**Background**

A car plant puts a spare wheel and tools in every car. It needs a hand-driven scissor jack to stow beside them, so that a driver alone at the roadside can change a wheel. Most jacks will be used only a few times, after years in a damp boot. It comes free with the car, so it must be cheap.

**Goals**

- Lift 1,200 kg at one jacking point. The load grows as the car's spring relaxes, from nothing at a seat height of 150 mm to the full load at 240 mm and above.
- Raise the seam's seat to at least 310 mm above the ground.
- Need no more than 150 N of hand force on the crank, and no more than 90 turns from stowed to fully raised.
- Hold the load when the driver lets go of the crank at any height.
- Keep the surface under the car level with the ground plate within 2 degrees.
- Bear a push square to the sill of 5 % of the load, at full height, without lasting damage.
- Open and close by the crank without load too, and never come apart by over-winding.

**Constraints**

- 200,000 a year.
- Stowed, it fits a space 480 mm long, 100 mm wide and 120 mm high.
- Mass at most 3 kg.
- It takes the car's sill seam, 5 mm thick, which runs along the car. The jack reaches in square to it.
- It is driven by the car's loose crank, which has a 150 mm arm and a round hook of 9 mm.
- It stands on firm, level ground, wet or dirty, and must resist rust in the boot.

**Design reasoning**

## What the driver's hand can do

The load W is 1,200 kg, or 11.8 kN. In a diamond of four arms at angle A above level, a level screw carries W / tan A and each arm W / (2 sin A). Flat arms make the screw's pull soar, so the worst point is where the full load first arrives: a seat height of 240 mm.

There is a second case. The driver may push with 150 N at any height, and 150 N × 0.15 m is 22.5 Nm. Every piece on the screw's line must stand the pull that this makes.

## Arm length and thread

The base pivots stand 29 mm above the ground, and the seat 46 mm above the top pivots. With 160 mm arms, a 240 mm seat means sin A = (240 − 75) / 320, so A = 31°. The screw then pulls 19.6 kN and each arm carries 11.4 kN.

I choose a Tr12 × 2 thread. With greased friction of 0.12, its torque is 19.6 kN × 5.4 mm × 0.185 = 19.5 Nm, or 130 N on the crank. With slippery grease (0.10), 22.5 Nm makes a pull of 25.6 kN. Full load at that pull puts 14.1 kN in each arm. These are the sizing loads.

| Choice | Alternative | Why it loses |
| --- | --- | --- |
| Arms of 160 mm | 140 mm | at the same top angle of 58° the seat reaches 312 mm, which leaves only 2 mm over the target for give and play |
| | 180 mm | 22.9 kN of pull at 240 mm, so 151 N on the crank |
| Tr12 × 2 | Tr12 × 3 | 149 N on the crank, a core of 8.5 mm instead of 9.4, and a lead angle of 5.2° against a friction angle of 5.9° |
| Needle thrust bearing | plain greased collar | friction at 9.4 mm radius more than doubles the torque: about 277 N |
| Two toothed pivots at each end | one pin at each end | the whole diamond can tip over about the base pin |

## Keeping the saddle level

The arms turn on pivots 31.5 mm apart in base and saddle. Round teeth on their inner ends mesh, so left and right arms turn through equal angles.

The teeth on an arm's two walls lie half a pitch apart. An arm therefore meshes with its own copy turned end for end, and one die makes both left and right.

The sideways push decides the tooth width. At full height 590 N acts about 316 mm above the base pivots, and the lower mesh resists it over roughly two pitch radii: 590 × 316 / 31.5 = 5.9 kN. A tooth is 5.0 mm wide at its neck. On two 2.5 mm walls alone that is 25 mm², or 236 MPa in shear, above the 205 MPa or so at which S355 yields. So a 4 mm toothed sector is welded outside each lower wall. The face grows to 6.5 mm a wall and the shear falls to 91 MPa. A seam 2.5 mm off centre adds 0.9 kN, which makes it 105 MPa.

The upper mesh sees only the push on the saddle's 46 mm height and a seam off centre: about 1.8 kN, or 72 MPa. It needs no sectors.

## Four channels that fold into each other

The arms are 2.5 mm channels. The upper ones, 33.9 mm wide, lie inside the lower ones with 0.3 mm a side. Ribs therefore go outward on the lower walls and inward on the upper.

The base is a 128 × 88 mm bow-tie: 54.1 mm across the walls that hold the rivets, wider at the feet. The saddle's four raised corners leave a groove for the seam, with a flat floor about 9.9 mm wide. Closed, its legs land on the first lower teeth, which stops the travel and lets the jack wind tight for stowing.

## The line of pull

The screw's head presses on the needle bearing, a hardened washer and a flat on the plain trunnion. That flat is only 17.9 mm wide, so the 24 mm washer backs the bearing where the flat ends. The other trunnion is the nut.

The screw's 9.4 mm core sees 369 MPa of tension and 138 MPa of torsion at 25.6 kN, 440 MPa combined. Toughened 42CrMo4 yields at 750 MPa or more. The crank's eye is welded into the head and carries torque only.

A sleeve crimped on the shank does two jobs. It pushes the plain trunnion outward when the jack is closed without load, and it meets the nut at the top. At the other end of travel the tip stands 5 mm beyond the nut, which could move only 1 mm further with the arms quite flat, so the screw can't be wound out.

## Pieces and how they are made

At 200,000 a year, dies and heading tools pay for themselves.

| Piece | Material | Process | What it asks of the shape |
| --- | --- | --- | --- |
| Arms | S355, 2.5 mm | progressive die | one thickness; notches at the bend ends; pilot holes |
| Sectors | S355, 4 mm | compound die, projection welding | metal round each weld |
| Base, saddle | S355, 3 and 4 mm | blanked, formed, trimmed, pierced | sloped bosses; rivet holes pierced last, in line |
| Rivets | 23MnB4 | cold heading, orbital riveting | a shoulder as the only seat |
| Trunnions | 23MnB4 | cold heading, cross-drilling; the nut tapped; both middles hardened and tempered | steps falling one way; a soft, hollow tail |
| Screw | 42CrMo4 | extruded, headed, rolled, toughened | a blank at pitch diameter, 10.75 mm |
| Eye | S355 | forged, spigot turned | draft, and a flat form in the parting |
| Sleeve | S355 tube | sawn, crimped | a bore that passes the thread |

Pressings, rivets and trunnions get black electrocoat; screw, eye and sleeve get phosphate, which holds grease. The needle bearing (12 × 27 × 8 mm, 29 kN static) and the washer are bought. A PVC label is die-cut.

## Putting it together

1. Weld the sectors to the lower arms, then paint them.
2. Mesh the lower arms in the base and the upper arms in the saddle. Push in the four rivets and spin their tails.
3. Lower the top half into the bottom half. Insert the plain trunnion, lay in the sleeve, insert the nut trunnion, and flare both tails.
4. Weld the eye to the screw and toughen them as one. Slide on bearing and washer, and wind the screw through into the nut.
5. Raise the jack, crimp the sleeve, grease, test, close and label.

## Check against the brief

| Target | Verdict |
| --- | --- |
| 1,200 kg from 240 mm | to be tested; the sums hold. The drilled middles of both trunnions bend at 300 to 320 MPa at 19.6 kN and 395 to 415 MPa at 25.6 kN, which 23MnB4 as headed may not stand, so both are hardened and tempered to yield at 640 MPa or more, like an 8.8 bolt. Before release they must come through a trial at 25.6 kN unbent |
| Seat at 310 mm | met: 345 mm |
| 150 N | not shown yet: 130 N for the thread, about 140 N with bearing and pivots, but on an assumed friction of 0.12. Above about 0.13 it takes more than 150 N, so the grease must be measured, also aged, and changed if it is worse; a dry thread will exceed 150 N |
| 90 turns | met: 74 |
| Holds by itself | met by calculation: lead angle 3.4°, friction angle 5.9°; to be confirmed with the chosen grease |
| Level within 2° | to be tested; estimate 1.5° with all play |
| 5 % sideways push | not shown yet: with the seam off centre the lower teeth see 6.8 kN and should first yield near 8 kN, but each millimetre of lean adds 0.37 kN. The lean must be worked out, and the sectors thickened if it passes 3 mm; then to be tested |
| Works unloaded, can't come apart | not shown yet: 22.5 Nm against an end stop puts about 14 kN on the sleeve, or 240 MPa in its wall, which yields at 355 MPa. At the closed stop, though, this force pushes on the screw, which could buckle at about 12 kN if its ends swivel freely. Screw and crimp must be tried at 14 kN, and strengthened if they give |
| 480 × 100 × 120 mm | met: 425 × 88 × 105 mm |
| 3 kg | met: about 2.5 kg |
| Seam and hook | met: 9.9 mm groove floor, 9.5 mm slot |
| Rust | to be tested |
| Wet or dirty ground | to be tested; the 5 % push needs a friction of at least 0.05 under the base |
| Cheap | not costed; pieces, tools and assembly must be priced before release |

Weak spots I accept, except the push along the car, which stays open:

- **Low down it lifts less.** 150 N raises the full load only from a seat height of about 218 to 232 mm, depending on the grease. At 150 mm it raises about 5 kN. The label must say so; its print isn't in the model yet.
- **Nut pressure.** The thread bears about 63 MPa at 19.6 kN. That suits a greased jack that is seldom used, not a machine.
- **Plain punched holes.** The upper arms bear on their rivets at up to 313 MPa.
- **Seam only.** The saddle doesn't suit a narrow boss in its middle.
- **Push along the car.** The feet are flat over 76 mm of their width and tip at 38 / 345, or 11 % of the load, so the car must be chocked. The brief names no chocks, so this need is missed until the car plant agrees to add a pair to the car's tools, one for each side of a wheel. Their size, price and place in the boot have still to be worked out with the plant.
- **Uneven ground.** The ends of the base's floor carry little by themselves.

The model printed below doesn't have the pair of chocks.

design.py (build123d, millimetres) builds the pieces and their assembly, and ends with product, the parts list, where each made piece names the folder of its shop programs. Its other words: bodies: what moves as one, the first standing still; joins: how the copies of a body hold; joints: a tree, each at 0 in the pose drawn; stops: copies that meet at the end of a range; loops: pins that close a linkage; couples: gears, screws, belts and cables; order: each copy with the way it comes from, and how far; show: about six seconds of the product at work; set: formed after fitting; carries: the load of its use; yearly: how many are made in a year; spec: the ratings, loads, sizes and flows of such a product; lead: screwed in along its way.

FILE: design.py
"""Car scissor jack for 1200 kg, drawn closed."""
import math

from build123d import *


# Linkage
ARM = 160  # rivet to trunnion
PIVOT_Z, RISE = 29, 13  # base rivets above the ground; trunnions above the base rivets
MODULE, TEETH = 3.5, 9
PITCH_R = MODULE * TEETH / 2  # also half the spacing of the rivets
CLOSED = math.degrees(math.asin(RISE / ARM))
REACH = PITCH_R + math.sqrt(ARM**2 - RISE**2)
SCREW_Z, TOP_PIVOT_Z = PIVOT_Z + RISE, PIVOT_Z + 2 * RISE
PLAY = 0.3  # between walls
PIN_PLAY = 0.2  # of pins in holes that are punched before bending
RIVET_PLAY = 0.1  # in holes that are pierced in line after forming
PAINT = 0.04  # on two faces that meet

# Arms: x runs from the rivet to the trunnion, z from the line of the pivots toward the open side
ARM_T, BEND_R = 2.5, 2.5
LOWER_W = 39.5
UPPER_W = LOWER_W - 2 * (ARM_T + PLAY)
LOWER_WEB, UPPER_WEB = 14.5, 15.5  # depth to the back of the web
WEB_FROM, WEB_TO = -7, 141  # the web runs on behind the rivet, which keeps the bend's notch away from the hole
EDGE_FROM, EDGE_TO = (7.5, 11), (ARM, 15)  # free edge of a lower wall
UPPER_EDGE = 11.5  # free edge of an upper wall
EAR_D, NECK_R = 38, 8
RELIEF = 3  # notches at the ends of the bends
TOOTH_R, GAP_DROP = 2.65, 0.35  # round teeth on the pitch circle; the gaps lie deeper, so that no tip bottoms
FIRST_TOOTH, LAST_LOBE, HALF_PITCH = 85, 205, 180 // TEETH  # degrees from x
SECTOR_T = 4
SECTOR_BACK, WELD_R = 14, 9.5  # the sector's plain side, and the circle of its welds
WELDS = {-1: (0, 125, 205), 1: (0, 105, 185)}  # degrees from x on each wall: one on the trunnion's side of the rivet and two under teeth
PROJECTION_D, PROJECTION_H = 2.6, 1.2  # flat top and height of the cones that are embossed for them
LIP = [(0, 90), (10, 90), (23, 70), (36, 50), (49, 30), (62, 10)]  # place along the edge, and how far it is curled there
LOWER_RIB = {"x": 80, "z": 2.5, "l": 117, "w": 7.5, "h": 2.5}  # middle, flat top and height
UPPER_RIB = {"x": 76, "z": 0, "l": 119, "w": 6, "h": 2}
RIB_R = 2
PILOT_D, PILOTS = 7, (9, 125.5)  # tooling holes

# Base
BASE_T, BASE_BEND_R = 3, 3
BASE_W = LOWER_W + 2 * (SECTOR_T + PLAY + BASE_T)
BASE_L, FOOT_W, BASE_H = 128, 88, 40
WAIST_L, FLARE_R, CREST_R = 61, 10, 22
TOE_L, TOE_H, TOE_R = 7, 9, 4
PAD = [(26, 7), (56, 31)]  # corners of the floor's raised pads
PAD_H, PAD_SLOPE, PAD_CORNER, PAD_R = 2.5, 35, 7, 3
TRIM = 5  # what the pressings have to spare before they are trimmed

# Saddle
SADDLE_T, SADDLE_BEND_R = 4, 3.2
SADDLE_L, SADDLE_W = 48, UPPER_W + 2 * (PLAY + SADDLE_T)
SKIRT, SKIRT_R = 2 * RISE - PITCH_R - TOOTH_R - PAINT, 7  # closed, the legs stand on the first lower teeth
SEAT_H, CORNER_H = 46, 4  # the seat above the rivets, the corners above the seat
SEAM_GROOVE, LONG_GROOVE, GROOVE_R = 12, 10, 3
CORNER_SLOPE, CORNER_PLAN_R, CORNER_R = 38, 8.5, 8
FLUTE_X, FLUTE_R, FLUTE_H = 17, 6, 0.8

# Rivets and trunnions
BASE_PIN, BASE_HEAD = 10, 13
SADDLE_PIN, SADDLE_HEAD = 9, 11
HEAD_H, EDGE_R = 2.5, 0.5
STEP, UPSET = 1.25, 1.5  # a rivet's shoulder keeps the arm free; its spun head is so many tails wide
HEAD_GAP = 0.3  # under a rivet's head, so that only its shoulder seats and the walls are not drawn in
TRUNNION_D, TAIL_D = 24, 15
SHOULDER_Y = UPPER_W / 2 - ARM_T - PLAY / 2
FLANGE_D, FLANGE_H, DISH_D, DISH_H = 26, 3, 16, 2
FLARE_D, FLARE_H, CONE_D, CONE_H = 17, 2.2, 13, 4.5
SEAT, SCREW_HOLE = 8, 12.2  # the plain trunnion's flats, from its axis, and its cross hole
NUT_FLAT = 9  # the flat that the sleeve meets, from the nut's axis

# Lead screw, bearing and sleeve: x runs from under the screw's head toward the nut
THREAD_D, LEAD, CORE_D, NUT_BORE = 12, 2, 9.4, 10  # ISO 2904 Tr12 x 2, 7H/7e, right-hand
FLANK, NUT_MOUTH, TURNS = 15, 12.5, 74  # the nut is tapped, and countersunk at both mouths
THREAD_PLAY = 0.25  # off the screw's pitch diameter: room for phosphate, quench and grease
BLANK_D, CREST_D = THREAD_D - LEAD / 2 - THREAD_PLAY, THREAD_D - 0.1  # the thread is rolled up from a blank of its pitch diameter
SCREW_HEAD_D, RIM_L, COLLAR_D, COLLAR_CHAMFER, SCREW_HEAD_L = 23, 3.5, 21, 1, 10  # the head is rim and collar in one
SHANK_D, ROOT_R = CREST_D, 1.2
SOCKET_L, RING_D, RING_LAND, RING_H = 3, 12, 0.5, 1  # the head's socket centres the eye on a ring projection of 90 degrees
BEARING_D, BEARING_L = 27, 8  # DIN 5405 needle cage AXK 1226 between two washers, in a band
RACE_BORE, RACE_L, HOUSING_BORE, BAND_T = 12.1, 2.75, 12.4, 0.4
RACE_CHAMFER = ROOT_R + 0.1  # clears the radius under the head
WASHER_BORE, WASHER_D, WASHER_T = 13, 24, 3  # EN 14399-5 M12, hardened: it backs the needles' track where the flat ends
HEAD_X = SEAT + WASHER_T + BEARING_L
NUT_X = HEAD_X + 2 * REACH
TIP_L = 5  # beyond the nut, which could go only 1 further with the arms quite flat
SCREW_L = NUT_X + TRUNNION_D / 2 + TIP_L
SLEEVE_D, SLEEVE_T, CRIMP_RAMP, END_PLAY = 15, 1.4, 1.5, 0.2
SLEEVE_FROM, SLEEVE_TO = HEAD_X + SEAT + END_PLAY, NUT_X - TURNS * LEAD - NUT_FLAT
THREAD_X = SLEEVE_TO - 2 * LEAD
SHANK_L, BLANK_X = THREAD_X - 2 * LEAD, THREAD_X - 1.5 * LEAD  # the cone between shank and blank
CRIMP_COUNT, CRIMP_D, CRIMP_W, CRIMP_PITCH = 4, 10.5, 2, 6  # grooves rolled in the shank, which the sleeve is crimped into
CRIMP_TO = SHANK_L - CRIMP_RAMP
CRIMP_FROM = CRIMP_TO - CRIMP_COUNT * CRIMP_PITCH
CRIMPS = [CRIMP_FROM + (k + 0.5) * CRIMP_PITCH for k in range(CRIMP_COUNT)]

# Eye: x runs from the face of its spigot; it is a forging of its own in the screw's head
EYE_X = SCREW_HEAD_L - SOCKET_L + RING_H  # it is drawn on the ring as made; in welding it sets down 0.6 and the ring spreads to 3.7 wide
SPIGOT_D, NECK_D, NECK_FROM, NECK_TO = 17, 16, 4, 8
EYE_L, EYE_W, EYE_T, EYE_FROM, EYE_NOSE = 29, 24, 7, 15, 4.5
FLAT_FROM, FLAT_SLOPE = 9.5, 55
SLOT_X, SLOT_L, SLOT_W, SLOT_R, DRAFT = -17, 12, 9.5, 4, 7  # takes a crank's hook of 9
EYE_TURN = 30

LABEL_X, LABEL_L, LABEL_W, LABEL_T, LABEL_R = 73, 95, 23, 0.2, 1


def polar(radius, angle):
    return Vector(radius, 0).rotate(Axis.Z, angle)


def turned(profile, axis=Axis.Z):
    """A solid of revolution from corners (radius, place along the axis), with a third number where they are rounded."""
    points = [(p[0], p[1]) if axis == Axis.Z else (p[1], p[0]) for p in profile]
    with BuildPart() as body:
        with BuildSketch(Plane.XZ) as section:
            Polygon(*points, align=None)
            for point, corner in zip(points, profile):
                if len(corner) > 2:
                    fillet(section.vertices().sort_by_distance(point)[0], corner[2])
        revolve(axis=axis)
    return body.part


def toothed_edge(first, lobes):
    """Arcs for a tooth at the angle first, a gap, a tooth and so on; and the points where they begin and end."""
    def flank(tooth, way):
        centre = polar(PITCH_R, tooth)
        return centre + (polar(PITCH_R - GAP_DROP, tooth + way * HALF_PITCH) - centre).normalized() * TOOTH_R

    gap_r = (flank(0, 1) - polar(PITCH_R - GAP_DROP, HALF_PITCH)).length
    points = [flank(first, -1)]
    for tooth in range(first, first + 360, 2 * HALF_PITCH):
        points += [polar(PITCH_R + TOOTH_R, tooth), flank(tooth, 1), polar(PITCH_R - GAP_DROP - gap_r, tooth + HALF_PITCH), flank(tooth + 2 * HALF_PITCH, -1)]
    return [Edge.make_three_point_arc(*points[2 * k:2 * k + 3]) for k in range(lobes)], points[0], points[2 * lobes]


def wall_outline(side, web, edge, notch, pin, journal):
    """An arm's wall. The two walls' teeth lie half a pitch apart, so the arm meshes with its own copy turned end for end."""
    first, foot = FIRST_TOOTH + (HALF_PITCH if side > 0 else 0), BEND_R + ARM_T - web
    teeth, start, end = toothed_edge(first, (LAST_LOBE - first) // HALF_PITCH + 1)
    heel = (WEB_FROM, foot + RELIEF / 2)
    with BuildSketch() as wall:
        with BuildLine():
            add(teeth)
            Polyline(end, heel, (WEB_FROM, foot), (ARM, foot), *edge, *notch, start)
        make_face()
        for corner in (end, heel, start, *notch):
            fillet(wall.vertices().sort_by_distance(corner)[0], ARM_T / 2)
        with Locations((ARM, 0)):
            Circle(EAR_D / 2)
            Circle((journal + PIN_PLAY) / 2, mode=Mode.SUBTRACT)
        fillet([v for v in wall.vertices() if WEB_TO < v.X < ARM and v.Y > 0], NECK_R)
        with Locations((WEB_TO + RELIEF / 2, foot - RELIEF / 2)):
            SlotCenterToCenter(RELIEF, RELIEF, rotation=90, mode=Mode.SUBTRACT)
        Circle((pin + PIN_PLAY) / 2, mode=Mode.SUBTRACT)
    return wall.sketch


def lower_walls():
    x, z = EDGE_FROM
    notch = [(x, z - RELIEF / 2), (x - RELIEF, z - RELIEF / 2)]
    return {side: wall_outline(side, LOWER_WEB, [EDGE_TO, EDGE_FROM], notch, BASE_PIN, d) for side, d in ((-1, TRUNNION_D), (1, TAIL_D))}


def upper_walls():
    edge, notch = [(ARM, UPPER_EDGE)], [(2 * TOOTH_R, UPPER_EDGE)]
    return {side: wall_outline(side, UPPER_WEB, edge, notch, SADDLE_PIN, d) for side, d in ((-1, TAIL_D), (1, TRUNNION_D))}


def channel(width, web, walls, rib, outward):
    """An arm: a web, and two walls with a rib pressed outward (1) or inward (-1)."""
    with BuildPart() as emboss:
        with BuildSketch():
            SlotOverall(rib["l"] + 2 * rib["h"], rib["w"] + 2 * rib["h"])
        extrude(amount=rib["h"], taper=45)
        fillet(emboss.edges().group_by(Axis.Z)[-1], RIB_R)
    with BuildPart() as arm:
        with BuildSketch(Plane.YZ.offset(WEB_FROM)):
            RectangleRounded(width, 2 * web, BEND_R + ARM_T)
            RectangleRounded(width - 2 * ARM_T, 2 * (web - ARM_T), BEND_R, mode=Mode.SUBTRACT)
            split(bisect_by=Plane.XZ.offset(web - BEND_R - ARM_T))
        extrude(amount=WEB_TO - WEB_FROM)
        with Locations(*[(x, 0, 0) for x in PILOTS]):
            Hole(PILOT_D / 2)
        for side, outline in walls.items():
            middle = side * (width - ARM_T) / 2
            with BuildSketch(Plane.XZ.offset(-middle)):
                add(outline)
            extrude(amount=ARM_T / 2, both=True)
            sheet = Plane((rib["x"], middle, rib["z"]), x_dir=(1, 0, 0), z_dir=(0, side * outward, 0))
            add(sheet.offset(ARM_T / 2) * emboss.part)
            add(sheet.offset(-ARM_T / 2) * emboss.part, mode=Mode.SUBTRACT)
    return arm.part


def make_lower_arm(welded=True):
    """Before the sectors are welded on, each wall has three projections, which the welder presses flat."""
    along = Vector(EDGE_TO) - Vector(EDGE_FROM)
    root = Plane((EDGE_FROM[0], LOWER_W / 2 + BEND_R, EDGE_FROM[1]), x_dir=(0, 1, 0), z_dir=(along.X, 0, along.Y))
    with BuildPart() as lip:  # curled out along the free edge, fading toward the ear
        for place, angle in LIP:
            with BuildSketch(root.offset(place)):
                with BuildLine():
                    inner, outer = [CenterArc((0, 0), r, 180, -angle) for r in (BEND_R, BEND_R + ARM_T)]
                    Line(inner @ 0, outer @ 0)
                    Line(inner @ 1, outer @ 1)
                make_face()
        loft(ruled=True)
    with BuildPart() as arm:
        add(channel(LOWER_W, LOWER_WEB, lower_walls(), LOWER_RIB, 1))
        add(lip.part)
        mirror(lip.part, Plane.XZ)
        if not welded:
            for side, angles in WELDS.items():
                for face, mode in ((LOWER_W / 2, Mode.ADD), (LOWER_W / 2 - ARM_T, Mode.SUBTRACT)):
                    with Locations(*[Plane((p.X, side * face, p.Y), z_dir=(0, side, 0)) for p in (polar(WELD_R, a) for a in angles)]):
                        Cone(PROJECTION_D / 2 + PROJECTION_H, PROJECTION_D / 2, PROJECTION_H, align=(Align.CENTER, Align.CENTER, Align.MIN), mode=mode)
    return arm.part


def make_upper_arm():
    return channel(UPPER_W, UPPER_WEB, upper_walls(), UPPER_RIB, -1)


def make_sector():
    """A disc with the teeth of a lower wall."""
    teeth, _, _ = toothed_edge(FIRST_TOOTH - 2 * HALF_PITCH, (LAST_LOBE - FIRST_TOOTH) // HALF_PITCH + 4)
    before, after = teeth[1].trim(0.5, 1), teeth[-1].trim(0, 0.5)  # half a gap at each end
    with BuildPart() as sector:
        with BuildSketch():
            with BuildLine():
                add([before, *teeth[2:-1], after])
                ThreePointArc(after @ 1, polar(SECTOR_BACK, 0), before @ 0)
            make_face()
            Circle((BASE_PIN + PIN_PLAY) / 2, mode=Mode.SUBTRACT)
        extrude(amount=SECTOR_T)
    return sector.part


def rivet_holes(pin, z):
    """Holes for two shouldered rivets: the shank's in the front wall, the tail's in the back."""
    with BuildPart() as holes:
        for d, way in ((pin, 1), (pin - 2 * STEP, -1)):
            with BuildSketch(Plane.XZ):
                with Locations((-PITCH_R, z), (PITCH_R, z)):
                    Circle((d + RIVET_PLAY) / 2)
            extrude(amount=way * BASE_W)
    return holes.part


def base_form(inset):
    """What the base's outside (inset 0) or inside (inset BASE_T) encloses before it is trimmed: a bow-tie with two pads."""
    shift = inset * math.tan(math.atan2((FOOT_W - BASE_W) / 2, (BASE_L - WAIST_L) / 2 - TOE_L) / 2)
    quarter = [(WAIST_L / 2 + shift, BASE_W / 2 - inset), (BASE_L / 2 - TOE_L + shift, FOOT_W / 2 - inset), (BASE_L / 2 + TRIM, FOOT_W / 2 - inset)]
    half = [(x, -y) for x, y in quarter] + quarter[::-1]
    with BuildPart() as form:
        with BuildSketch(Plane.XY.offset(inset)) as plan:
            Polygon(*half, *[(-x, -y) for x, y in half], align=None)
            for (corner, _), radius in zip(quarter, (FLARE_R + inset, FLARE_R - inset)):
                fillet([v for v in plan.vertices() if math.isclose(abs(v.X), corner)], radius)
        extrude(amount=BASE_H + TRIM - inset)
        fillet([e for e in form.edges().group_by(Axis.Z)[0] if abs(e.center().Y) > 1], BASE_BEND_R + BASE_T - inset)
        with BuildSketch(Plane.XY.offset(inset)) as pads:
            Polygon(*[(x, -y) for x, y in PAD], *PAD[::-1], align=None)
            fillet(pads.vertices(), PAD_CORNER)
            offset(amount=inset * math.tan(math.radians(PAD_SLOPE / 2)))
            mirror(about=Plane.YZ)
        extrude(amount=PAD_H, taper=90 - PAD_SLOPE, mode=Mode.SUBTRACT)
        fillet(form.faces().filter_by(Plane.XY).group_by(Axis.Z)[1].edges(), PAD_R + inset)
        floor = form.faces().filter_by(Plane.XY).sort_by(Axis.Z)[0]
        fillet(floor.inner_wires().edges(), PAD_R + BASE_T - inset)
    return form.part


def make_base():
    half = [(BASE_L / 2, 0), (BASE_L / 2, TOE_H), (BASE_L / 2 - TOE_L, TOE_H), (WAIST_L / 2, BASE_H)]
    with BuildPart() as base:
        add(base_form(0))
        add(base_form(BASE_T), mode=Mode.SUBTRACT)
        with BuildSketch(Plane.XZ) as side:
            Polygon(*half, *[(-x, z) for x, z in half[::-1]], align=None)
            fillet(side.vertices().group_by(Axis.Y)[-1], CREST_R)
            fillet(side.vertices().group_by(Axis.Y)[1], TOE_R)
        extrude(amount=FOOT_W, both=True, mode=Mode.INTERSECT)
        add(rivet_holes(BASE_PIN, PIVOT_Z), mode=Mode.SUBTRACT)
    return base.part


def saddle_form(inset):
    """What the saddle's outside (inset 0) or inside (inset SADDLE_T) encloses before it is trimmed; the rivets are at z = 0."""
    seat, length, shift = SEAT_H - inset, SADDLE_L + 2 * TRIM, inset * math.tan(math.radians(CORNER_SLOPE / 2))
    with BuildPart() as form:
        with Locations((0, 0, seat)):
            Box(4 * length, 4 * length, seat + SKIRT + TRIM, align=(Align.CENTER, Align.CENTER, Align.MAX))
        with BuildSketch(Plane.XY.offset(seat)):  # four raised corners leave a groove each way
            with GridLocations(SEAM_GROOVE + length, LONG_GROOVE + length, 2, 2):
                RectangleRounded(length - 2 * shift, length - 2 * shift, CORNER_PLAN_R - shift)
        extrude(amount=CORNER_H, taper=90 - CORNER_SLOPE)
        fillet(form.edges().group_by(Axis.Z)[-1], CORNER_R - inset)
        fillet(form.faces().filter_by(Plane.XY).sort_by(Axis.Z)[1].inner_wires().edges(), GROOVE_R + inset)
        Box(length, SADDLE_W - 2 * inset, 4 * SEAT_H, mode=Mode.INTERSECT)
        fillet([e for e in form.faces().filter_by(Plane.XZ).edges() if e.center().Z > seat - 1], SADDLE_BEND_R + SADDLE_T - inset)
        with BuildSketch(Plane.XY.offset(SEAT_H + FLUTE_R - FLUTE_H)):  # a shallow flute runs out at each end
            with Locations((-FLUTE_X - length / 2, 0), (FLUTE_X + length / 2, 0)):
                SlotCenterToCenter(length, 2 * (FLUTE_R + inset))
            split(bisect_by=Plane.XZ)
        revolve(axis=Axis((0, 0, SEAT_H + FLUTE_R - FLUTE_H), (1, 0, 0)), mode=Mode.SUBTRACT)
    return form.part


def make_saddle():
    with BuildPart() as saddle:
        add(saddle_form(0))
        add(saddle_form(SADDLE_T), mode=Mode.SUBTRACT)
        with BuildSketch(Plane.XZ):
            with Locations((0, -SKIRT)):
                RectangleRounded(SADDLE_L, 2 * SEAT_H, SKIRT_R, align=(Align.CENTER, Align.MIN))
        extrude(amount=SADDLE_W, both=True, mode=Mode.INTERSECT)
        add(rivet_holes(SADDLE_PIN, 0), mode=Mode.SUBTRACT)
    return saddle.part


def rivet(pin, head, grip, wall, tail=None):
    """A shouldered rivet along z, its head just clear of the front wall at z = 0; given a tail's length, as it is before setting."""
    r, neck, top = pin / 2, pin / 2 - STEP, -HEAD_GAP - HEAD_H
    shank = [(0, top), (head / 2, top, EDGE_R), (head / 2, -HEAD_GAP), (r, -HEAD_GAP), (r, grip - wall), (neck, grip - wall)]
    if tail:
        return turned(shank + [(neck, grip + tail - STEP), (neck - STEP / 2, grip + tail), (0, grip + tail)])
    return turned(shank + [(neck, grip), (UPSET * neck, grip), (UPSET * neck, grip + HEAD_H, 2 * EDGE_R), (0, grip + HEAD_H)])


def make_base_rivet(tail=None):
    return rivet(BASE_PIN, BASE_HEAD, BASE_W, BASE_T, tail)


def make_saddle_rivet(tail=None):
    return rivet(SADDLE_PIN, SADDLE_HEAD, SADDLE_W, SADDLE_T, tail)


def trunnion(tail=None):
    """A trunnion along z, its dished flange up and its hollow tail flared; given a tail's length, as it is before flaring."""
    face = (LOWER_W + PLAY) / 2
    top, end = face + FLANGE_H, -face - (tail or FLARE_H)
    body = [(0, top - DISH_H), (DISH_D / 2 - EDGE_R, top - DISH_H, EDGE_R), (DISH_D / 2, top), (FLANGE_D / 2, top, EDGE_R), (FLANGE_D / 2, face),
            (TRUNNION_D / 2, face), (TRUNNION_D / 2, -SHOULDER_Y, EDGE_R), (TAIL_D / 2, -SHOULDER_Y)]
    straight = [(TAIL_D / 2, end), ((CONE_D + TAIL_D - FLARE_D) / 2, end)]
    flared = [(TAIL_D / 2, -face), (FLARE_D / 2, -face), (FLARE_D / 2, end, 2 * EDGE_R), (CONE_D / 2, end)]
    return turned(body + (straight if tail else flared) + [(0, CONE_H - FLARE_H - face)])


def flatted_trunnion(tail=None, seat=SEAT, flats=2):
    """Flats between the ears: the plain trunnion's first is for the bearing's washer, its second for the sleeve; the nut's only one is for the sleeve."""
    with BuildPart() as pin:
        add(trunnion(tail))
        with PolarLocations(seat, flats, start_angle=180):
            Box(TRUNNION_D, TRUNNION_D, UPPER_W - 2 * ARM_T, align=(Align.MIN, Align.CENTER, Align.CENTER), mode=Mode.SUBTRACT)
    return pin.part


def make_plain_trunnion(tail=None):
    with BuildPart() as pin:
        add(flatted_trunnion(tail))
        with Locations(Plane.YZ):
            Hole(SCREW_HOLE / 2)
    return pin.part


def make_nut_trunnion(tail=None):
    with BuildPart() as nut:
        add(flatted_trunnion(tail, NUT_FLAT, 1))
        with Locations(Plane.YZ.offset(TRUNNION_D / 2), Plane.ZY.offset(NUT_FLAT)):
            CounterSinkHole(THREAD_D / 2, NUT_MOUTH / 2, counter_sink_angle=90)
    return nut.part

def make_eye(spigot=SPIGOT_D):
    """Spigot, neck and flattened eye; the eye lies in the forging's parting, z = 0."""
    heel = Vector(-FLAT_FROM, EYE_T / 2)
    with BuildPart() as eye:
        add(turned([(0, 0), (spigot / 2, 0), (spigot / 2, -SOCKET_L), (NECK_D / 2, -NECK_FROM, 3), (NECK_D / 2, -NECK_TO, 6),
                    (EYE_W / 2, -EYE_FROM, 12), (EYE_W / 2, EYE_NOSE - EYE_L, 2), (0, -EYE_L)], Axis.X))
        with BuildSketch(Plane.XZ) as flats:
            Polygon((-2 * EYE_L, heel.Y), heel, heel + polar(EYE_W, FLAT_SLOPE), (-2 * EYE_L, EYE_W), align=None)
            fillet(flats.vertices().sort_by_distance(heel)[0], 3)
            mirror(about=Plane.XZ)
        extrude(amount=EYE_W, both=True, mode=Mode.SUBTRACT)
        with BuildSketch():
            with Locations((SLOT_X, 0)):
                RectangleRounded(SLOT_L, SLOT_W, SLOT_R)
        extrude(amount=EYE_W / 2, both=True, taper=-DRAFT, mode=Mode.SUBTRACT)
    return eye.part

def thread_groove():
    """One turn of the right-hand groove about x; on the pitch line it is half a lead wide."""
    half = [(LEAD / 4 + (d - BLANK_D) / 2 * math.tan(math.radians(FLANK)), d / 2) for d in (CORE_D, THREAD_D + PLAY)]
    with BuildPart() as groove:
        with BuildLine():
            path = Helix(LEAD, LEAD, BLANK_D / 2, direction=(1, 0, 0))
        with BuildSketch(Plane.XZ):
            Polygon(*half, *[(-x, r) for x, r in half[::-1]], align=None)
        sweep(path=path, is_frenet=True)
    return groove.part


def head_profile():
    """The screw's head: the ring projection on the floor of the eye's socket, collar, rim, and the radius at the root."""
    top, floor, collar, rim = -SCREW_HEAD_L, SOCKET_L - SCREW_HEAD_L, COLLAR_D / 2, SCREW_HEAD_D / 2
    inner, outer, socket = (RING_D - RING_LAND) / 2, (RING_D + RING_LAND) / 2, (SPIGOT_D + PIN_PLAY) / 2
    return [(0, floor), (inner - RING_H, floor), (inner, -EYE_X), (outer, -EYE_X), (outer + RING_H, floor), (socket, floor, EDGE_R), (socket, top),
            (collar - COLLAR_CHAMFER, top), (collar, top + COLLAR_CHAMFER, 1.5), (collar, -RIM_L, EDGE_R),
            (rim, -RIM_L, EDGE_R / 2), (rim, 0), (SHANK_D / 2, 0, ROOT_R)]


def crimp_grooves():
    """Corners of the grooves in the shank, which the sleeve fills."""
    corners = [(SHANK_D, -1), (CRIMP_D, -1, EDGE_R / 2), (CRIMP_D, 1, EDGE_R / 2), (SHANK_D, 1)]
    return [(d / 2, x + way * CRIMP_W / 2, *radius) for x in CRIMPS for d, way, *radius in corners]


def make_screw():
    shank, blank, crest = SHANK_D / 2, BLANK_D / 2, CREST_D / 2
    groove = thread_groove()
    grooves = [Pos(x, 0, 0) * groove for x in range(round(THREAD_X) - LEAD, round(SCREW_L) + LEAD, LEAD)]
    with BuildPart() as screw:
        add(turned([(0, THREAD_X), (crest, THREAD_X), (crest, SCREW_L - LEAD / 4), (blank, SCREW_L), (0, SCREW_L)], Axis.X))
        add(grooves, mode=Mode.SUBTRACT)
        add(turned([*head_profile(), *crimp_grooves(), (shank, SHANK_L), (blank, BLANK_X), (blank, THREAD_X), (0, THREAD_X)], Axis.X))
    return screw.part


def make_sleeve(crimped=True):
    """A tube, crimped into the shank's grooves. One end pushes the plain trunnion outward in lowering, the other stops the nut at the top."""
    bore, wall, waist = SLEEVE_D / 2 - SLEEVE_T, SLEEVE_D / 2, SHANK_D / 2
    ribs = (waist**2 - (CRIMP_D / 2) ** 2) * CRIMP_W / CRIMP_PITCH
    swaged = math.sqrt(waist**2 + wall**2 - bore**2 - ribs)  # the crimp keeps its volume
    start, end = CRIMP_FROM, CRIMP_TO
    inside = [(bore, start - CRIMP_RAMP), (waist, start), *crimp_grooves(), (waist, end), (bore, end + CRIMP_RAMP)] if crimped else []
    outside = [(wall, end + CRIMP_RAMP), (swaged, end), (swaged, start), (wall, start - CRIMP_RAMP)] if crimped else []
    return turned([(bore, SLEEVE_FROM), *inside, (bore, SLEEVE_TO), (wall, SLEEVE_TO), *outside, (wall, SLEEVE_FROM)], Axis.X)


def ring(bore, diameter, length):
    return turned([(bore / 2, 0), (diameter / 2, 0), (diameter / 2, length), (bore / 2, length)], Axis.X)


def make_washer():
    return ring(WASHER_BORE, WASHER_D, WASHER_T)


def make_bearing_race():
    """The bearing's shaft washer, which turns with the screw."""
    race = ring(RACE_BORE, BEARING_D - 2 * BAND_T - PIN_PLAY, RACE_L)
    return chamfer(race.faces().sort_by(Axis.X)[0].inner_wires().edges(), RACE_CHAMFER)


def make_bearing_cup():
    # housing washer, needles and band are drawn as one
    bore, mouth, rim = HOUSING_BORE / 2, BEARING_D / 2 - BAND_T, BEARING_D / 2
    return turned([(bore, RACE_L), (mouth, RACE_L), (mouth, PLAY), (rim, PLAY, BAND_T / 2), (rim, BEARING_L, 2 * EDGE_R), (bore, BEARING_L)], Axis.X)


def make_label():
    with BuildPart() as label:
        with BuildSketch():
            RectangleRounded(LABEL_L, LABEL_W, LABEL_R)
        extrude(amount=LABEL_T)
    return label.part


if __name__ == "__main__":
    lower, upper, base_rivet, saddle_rivet = make_lower_arm(), make_upper_arm(), make_base_rivet(), make_saddle_rivet()
    sector, left, right = make_sector(), Rot(0, 0, 180), Rot(0, 0, 0)
    lower_at = Pos(PITCH_R, 0, PIVOT_Z) * Rot(0, -CLOSED, 0)
    upper_at = Pos(PITCH_R, 0, TOP_PIVOT_Z) * Rot(0, CLOSED, 0) * Rot(180, 0, 0)
    sectors_at = [Pos(0, -LOWER_W / 2, 0) * Rot(90, 0, 0), Pos(0, LOWER_W / 2 + SECTOR_T, 0) * Rot(90, 0, HALF_PITCH)]
    screw_at = Pos(-REACH - HEAD_X, 0, SCREW_Z) * Rot(EYE_TURN, 0, 0)
    assembly = Compound(children=[
        make_base(),  # Base-1
        *[side * lower_at * lower for side in (left, right)],  # Lower arm
        *[side * lower_at * place * sector for side in (left, right) for place in sectors_at],  # Sector
        *[side * upper_at * upper for side in (left, right)],  # Upper arm
        Pos(0, 0, TOP_PIVOT_Z) * make_saddle(),  # Saddle-1
        *[Pos(x, -BASE_W / 2, PIVOT_Z) * Rot(-90, 0, 0) * base_rivet for x in (-PITCH_R, PITCH_R)],  # Base rivet
        *[Pos(x, -SADDLE_W / 2, TOP_PIVOT_Z) * Rot(-90, 0, 0) * saddle_rivet for x in (-PITCH_R, PITCH_R)],  # Saddle rivet
        Pos(-REACH, 0, SCREW_Z) * Rot(-90, 0, 0) * make_plain_trunnion(),  # Plain trunnion-1
        Pos(REACH, 0, SCREW_Z) * Rot(90, 0, 0) * make_nut_trunnion(),  # Nut trunnion-1
        screw_at * make_screw(),  # Screw-1
        screw_at * Pos(-EYE_X, 0, 0) * make_eye(),  # Eye-1
        screw_at * make_sleeve(),  # Sleeve-1
        screw_at * make_bearing_race(),  # Bearing race-1
        screw_at * make_bearing_cup(),  # Bearing cup-1
        screw_at * Pos(BEARING_L, 0, 0) * make_washer(),  # Washer-1
        left * upper_at * Pos(LABEL_X, 0, -UPPER_WEB - LABEL_T) * make_label(),  # Label-1
    ])

PRESSED = {"material": "structural steel S355", "finish": "black paint"}  # the cold-forming grade S355MC
HEADED = {"material": "bolt steel 23MnB4", "finish": "black paint", "set": True}
ROD = {"material": "alloy steel 42CrMo4", "finish": "blackened steel"}  # heading wire; hardened and tempered with its eye on, to a yield of 750 or more
TR = {"d": THREAD_D, "pitch": LEAD}
BEARING = {"bought": "banded needle thrust bearing 12 x 27 x 8, cage AXK 1226, 29 kN static, shaft washer with a chamfered bore", "material": "bearing steel 100Cr6"}
LEFT, RIGHT, FRONT, BACK, UP = [-1, 0, 0], [1, 0, 0], [0, -1, 0], [0, 1, 0], [0, 0, 1]
EYE_JOINT, NUT_JOINT, OPEN = [-REACH, 0, SCREW_Z], [REACH, 0, SCREW_Z], 360 * TURNS
product = {
    "name": "Car scissor jack",
    "yearly": 200000,
    "pieces": {
        "Base": {"folder": "base", **PRESSED},
        "Lower arm": {"folder": "lower_arm", **PRESSED, "set": True},  # its projections collapse under the sectors
        "Sector": {"folder": "sector", **PRESSED},
        "Upper arm": {"folder": "upper_arm", **PRESSED},
        "Saddle": {"folder": "saddle", **PRESSED},
        "Base rivet": {"folder": "base_rivet", **HEADED},
        "Saddle rivet": {"folder": "saddle_rivet", **HEADED},
        "Plain trunnion": {"folder": "plain_trunnion", **HEADED},  # its middle and the nut's are hardened and tempered to a yield of 640 or more; the tails stay soft for flaring
        "Nut trunnion": {"folder": "nut_trunnion", **HEADED, "threads": [{"male": False, **TR, "from": [-NUT_FLAT, 0, 0], "to": [TRUNNION_D / 2, 0, 0]}]},
        "Screw": {"folder": "screw", **ROD, "threads": [{"male": True, **TR, "from": [SCREW_L, 0, 0], "to": [THREAD_X, 0, 0]}]},
        "Eye": {"folder": "eye", "material": "structural steel S355", "finish": "blackened steel"},
        "Sleeve": {"folder": "sleeve", "material": "structural steel S355", "finish": "blackened steel", "set": True},  # drawn tube E355 +N
        "Washer": {"bought": "hardened washer EN 14399-5 M12, 13 x 24 x 3", "material": "steel C45", "finish": "zinc steel"},
        "Bearing race": {**BEARING, "finish": "blackened steel"},
        "Bearing cup": {**BEARING, "finish": "zinc steel"},
        "Label": {"folder": "label", "material": "PVC", "finish": "white plastic"},
    },
    "bodies": {
        "base": ["Base-1", "Base rivet-1", "Base rivet-2"],
        "lower left": ["Lower arm-1", "Sector-1", "Sector-2"],
        "lower right": ["Lower arm-2", "Sector-3", "Sector-4"],
        "upper left": ["Upper arm-1", "Label-1"],
        "upper right": ["Upper arm-2"],
        "saddle": ["Saddle-1", "Saddle rivet-1", "Saddle rivet-2"],
        "trunnion": ["Plain trunnion-1", "Washer-1", "Bearing cup-1"],  # the screw's pull holds cup and washer on the flat
        "screw": ["Screw-1", "Eye-1", "Sleeve-1", "Bearing race-1"],
        "nut": ["Nut trunnion-1"],
    },
    "joins": [
        *[[f"{bracket} rivet-{n}", f"{bracket}-1", "stake"] for bracket in ("Base", "Saddle") for n in (1, 2)],
        *[[f"Sector-{n}", f"Lower arm-{(n + 1) // 2}", "weld"] for n in (1, 2, 3, 4)],  # three projection welds of 5 each, on a pin through both holes and one in a gap of the teeth
        ["Eye-1", "Screw-1", "weld"],  # a ring projection weld, tempered with the screw; it carries the torque, the screw's own head the pull
        ["Sleeve-1", "Screw-1", "crimp"],
        ["Label-1", "Upper arm-1", "glue"],
    ],
    "joints": [  # loops and teeth tie the hinges to the crank, so its range is theirs
        {"name": "lower left", "type": "hinge", "on": "base", "moves": "lower left", "at": [-PITCH_R, 0, PIVOT_Z], "axis": BACK},
        {"name": "lower right", "type": "hinge", "on": "base", "moves": "lower right", "at": [PITCH_R, 0, PIVOT_Z], "axis": FRONT},
        {"name": "knee", "type": "hinge", "on": "lower left", "moves": "upper left", "at": EYE_JOINT, "axis": FRONT},
        {"name": "saddle", "type": "hinge", "on": "upper left", "moves": "saddle", "at": [-PITCH_R, 0, TOP_PIVOT_Z], "axis": BACK},
        {"name": "upper right", "type": "hinge", "on": "saddle", "moves": "upper right", "at": [PITCH_R, 0, TOP_PIVOT_Z], "axis": BACK},
        {"name": "swivel", "type": "hinge", "on": "lower left", "moves": "trunnion", "at": EYE_JOINT, "axis": FRONT},
        {"name": "nut swivel", "type": "hinge", "on": "lower right", "moves": "nut", "at": NUT_JOINT, "axis": BACK},
        {"name": "crank", "type": "screw", "on": "nut", "moves": "screw", "at": NUT_JOINT, "axis": RIGHT, "pitch": LEAD, "range": [0, OPEN]},  # it locks itself; thread, bearing, teeth and pivots take MoS2 grease
    ],
    "loops": [
        {"between": ["nut", "upper right"], "at": NUT_JOINT, "axis": BACK},
        {"between": ["trunnion", "screw"], "at": EYE_JOINT, "axis": RIGHT},  # the cross hole
        {"between": ["trunnion", "screw"], "at": [-REACH - HEAD_X + BEARING_L / 2, 0, SCREW_Z], "axis": RIGHT},  # the thrust bearing
    ],
    "couples": [
        {"follows": "lower right", "drive": "lower left", "ratio": 1, "between": ["Lower arm-2", "Lower arm-1"]},
        {"follows": "upper right", "drive": "saddle", "ratio": 1, "between": ["Upper arm-2", "Upper arm-1"]},
    ],
    "stops": [
        {"joint": "crank", "at": 0, "between": ["Saddle-1", "Lower arm-1"]},  # the frame winds tight on itself
        {"joint": "crank", "at": OPEN, "between": ["Nut trunnion-1", "Sleeve-1"]},
    ],
    "order": [
        *[{"group": f"lower {n}", "steps": [
            {"put": [f"Lower arm-{n}"]},
            {"put": [f"Sector-{2 * n - 1}"], "from": outside, "travel": 10},
            {"put": [f"Sector-{2 * n}"], "from": other, "travel": 10},
        ]} for n, outside, other in ((1, BACK, FRONT), (2, FRONT, BACK))],
        {"put": ["Base-1"]},
        {"put": ["@lower 1"], "from": UP, "travel": 50},
        {"put": ["@lower 2"], "from": RIGHT, "travel": 90},
        {"put": ["Base rivet-1", "Base rivet-2"], "from": FRONT, "travel": 70},
        {"group": "top", "steps": [
            {"put": ["Saddle-1"]},
            {"put": ["Upper arm-1"], "from": LEFT, "travel": 50},
            {"put": ["Upper arm-2"], "from": RIGHT, "travel": 50},
            {"put": ["Saddle rivet-1", "Saddle rivet-2"], "from": FRONT, "travel": 50},
        ]},
        {"put": ["@top"], "from": UP, "travel": 60},
        {"put": ["Plain trunnion-1"], "from": BACK, "travel": 50},
        {"put": ["Sleeve-1"], "from": RIGHT, "travel": SCREW_L},
        {"put": ["Nut trunnion-1"], "from": FRONT, "travel": 50},
        {"group": "spindle", "steps": [
            {"put": ["Screw-1"]},
            {"put": ["Eye-1"], "from": LEFT, "travel": 10},
            {"put": ["Bearing cup-1", "Bearing race-1"], "from": RIGHT, "travel": SCREW_L + 5},
            {"put": ["Washer-1"], "from": RIGHT, "travel": SCREW_L + 5},
        ]},
        {"put": ["@spindle"], "path": [[-16 * LEAD, 0, 0], [16 * LEAD - SCREW_L - 5, 0, 0]], "lead": LEAD, "at": NUT_JOINT},
        {"put": ["Label-1"], "from": UP, "travel": 10},
    ],
    "show": [{"move": {"crank": OPEN}, "seconds": 3.5}, {"move": {"crank": 0}, "seconds": 3}],
    "carries": [{"on": ["Saddle-1"], "newtons": 11800}],  # as on any scissor jack, the full rating holds once the arms have risen (seat at 215 or more), not closed as drawn
    "spec": {
        "size": [425, 88, 105], "grams": 2500,
        "work": [{"drive": "crank", "by": "arm", "out": "lower left", "travel": 50}],  # the arm turns a loose crank of 150 hooked in the eye, not the eye itself
        "loads": [{"joint": "crank", "newton_metres": 22.5}],  # 150 N on that crank
    },
}
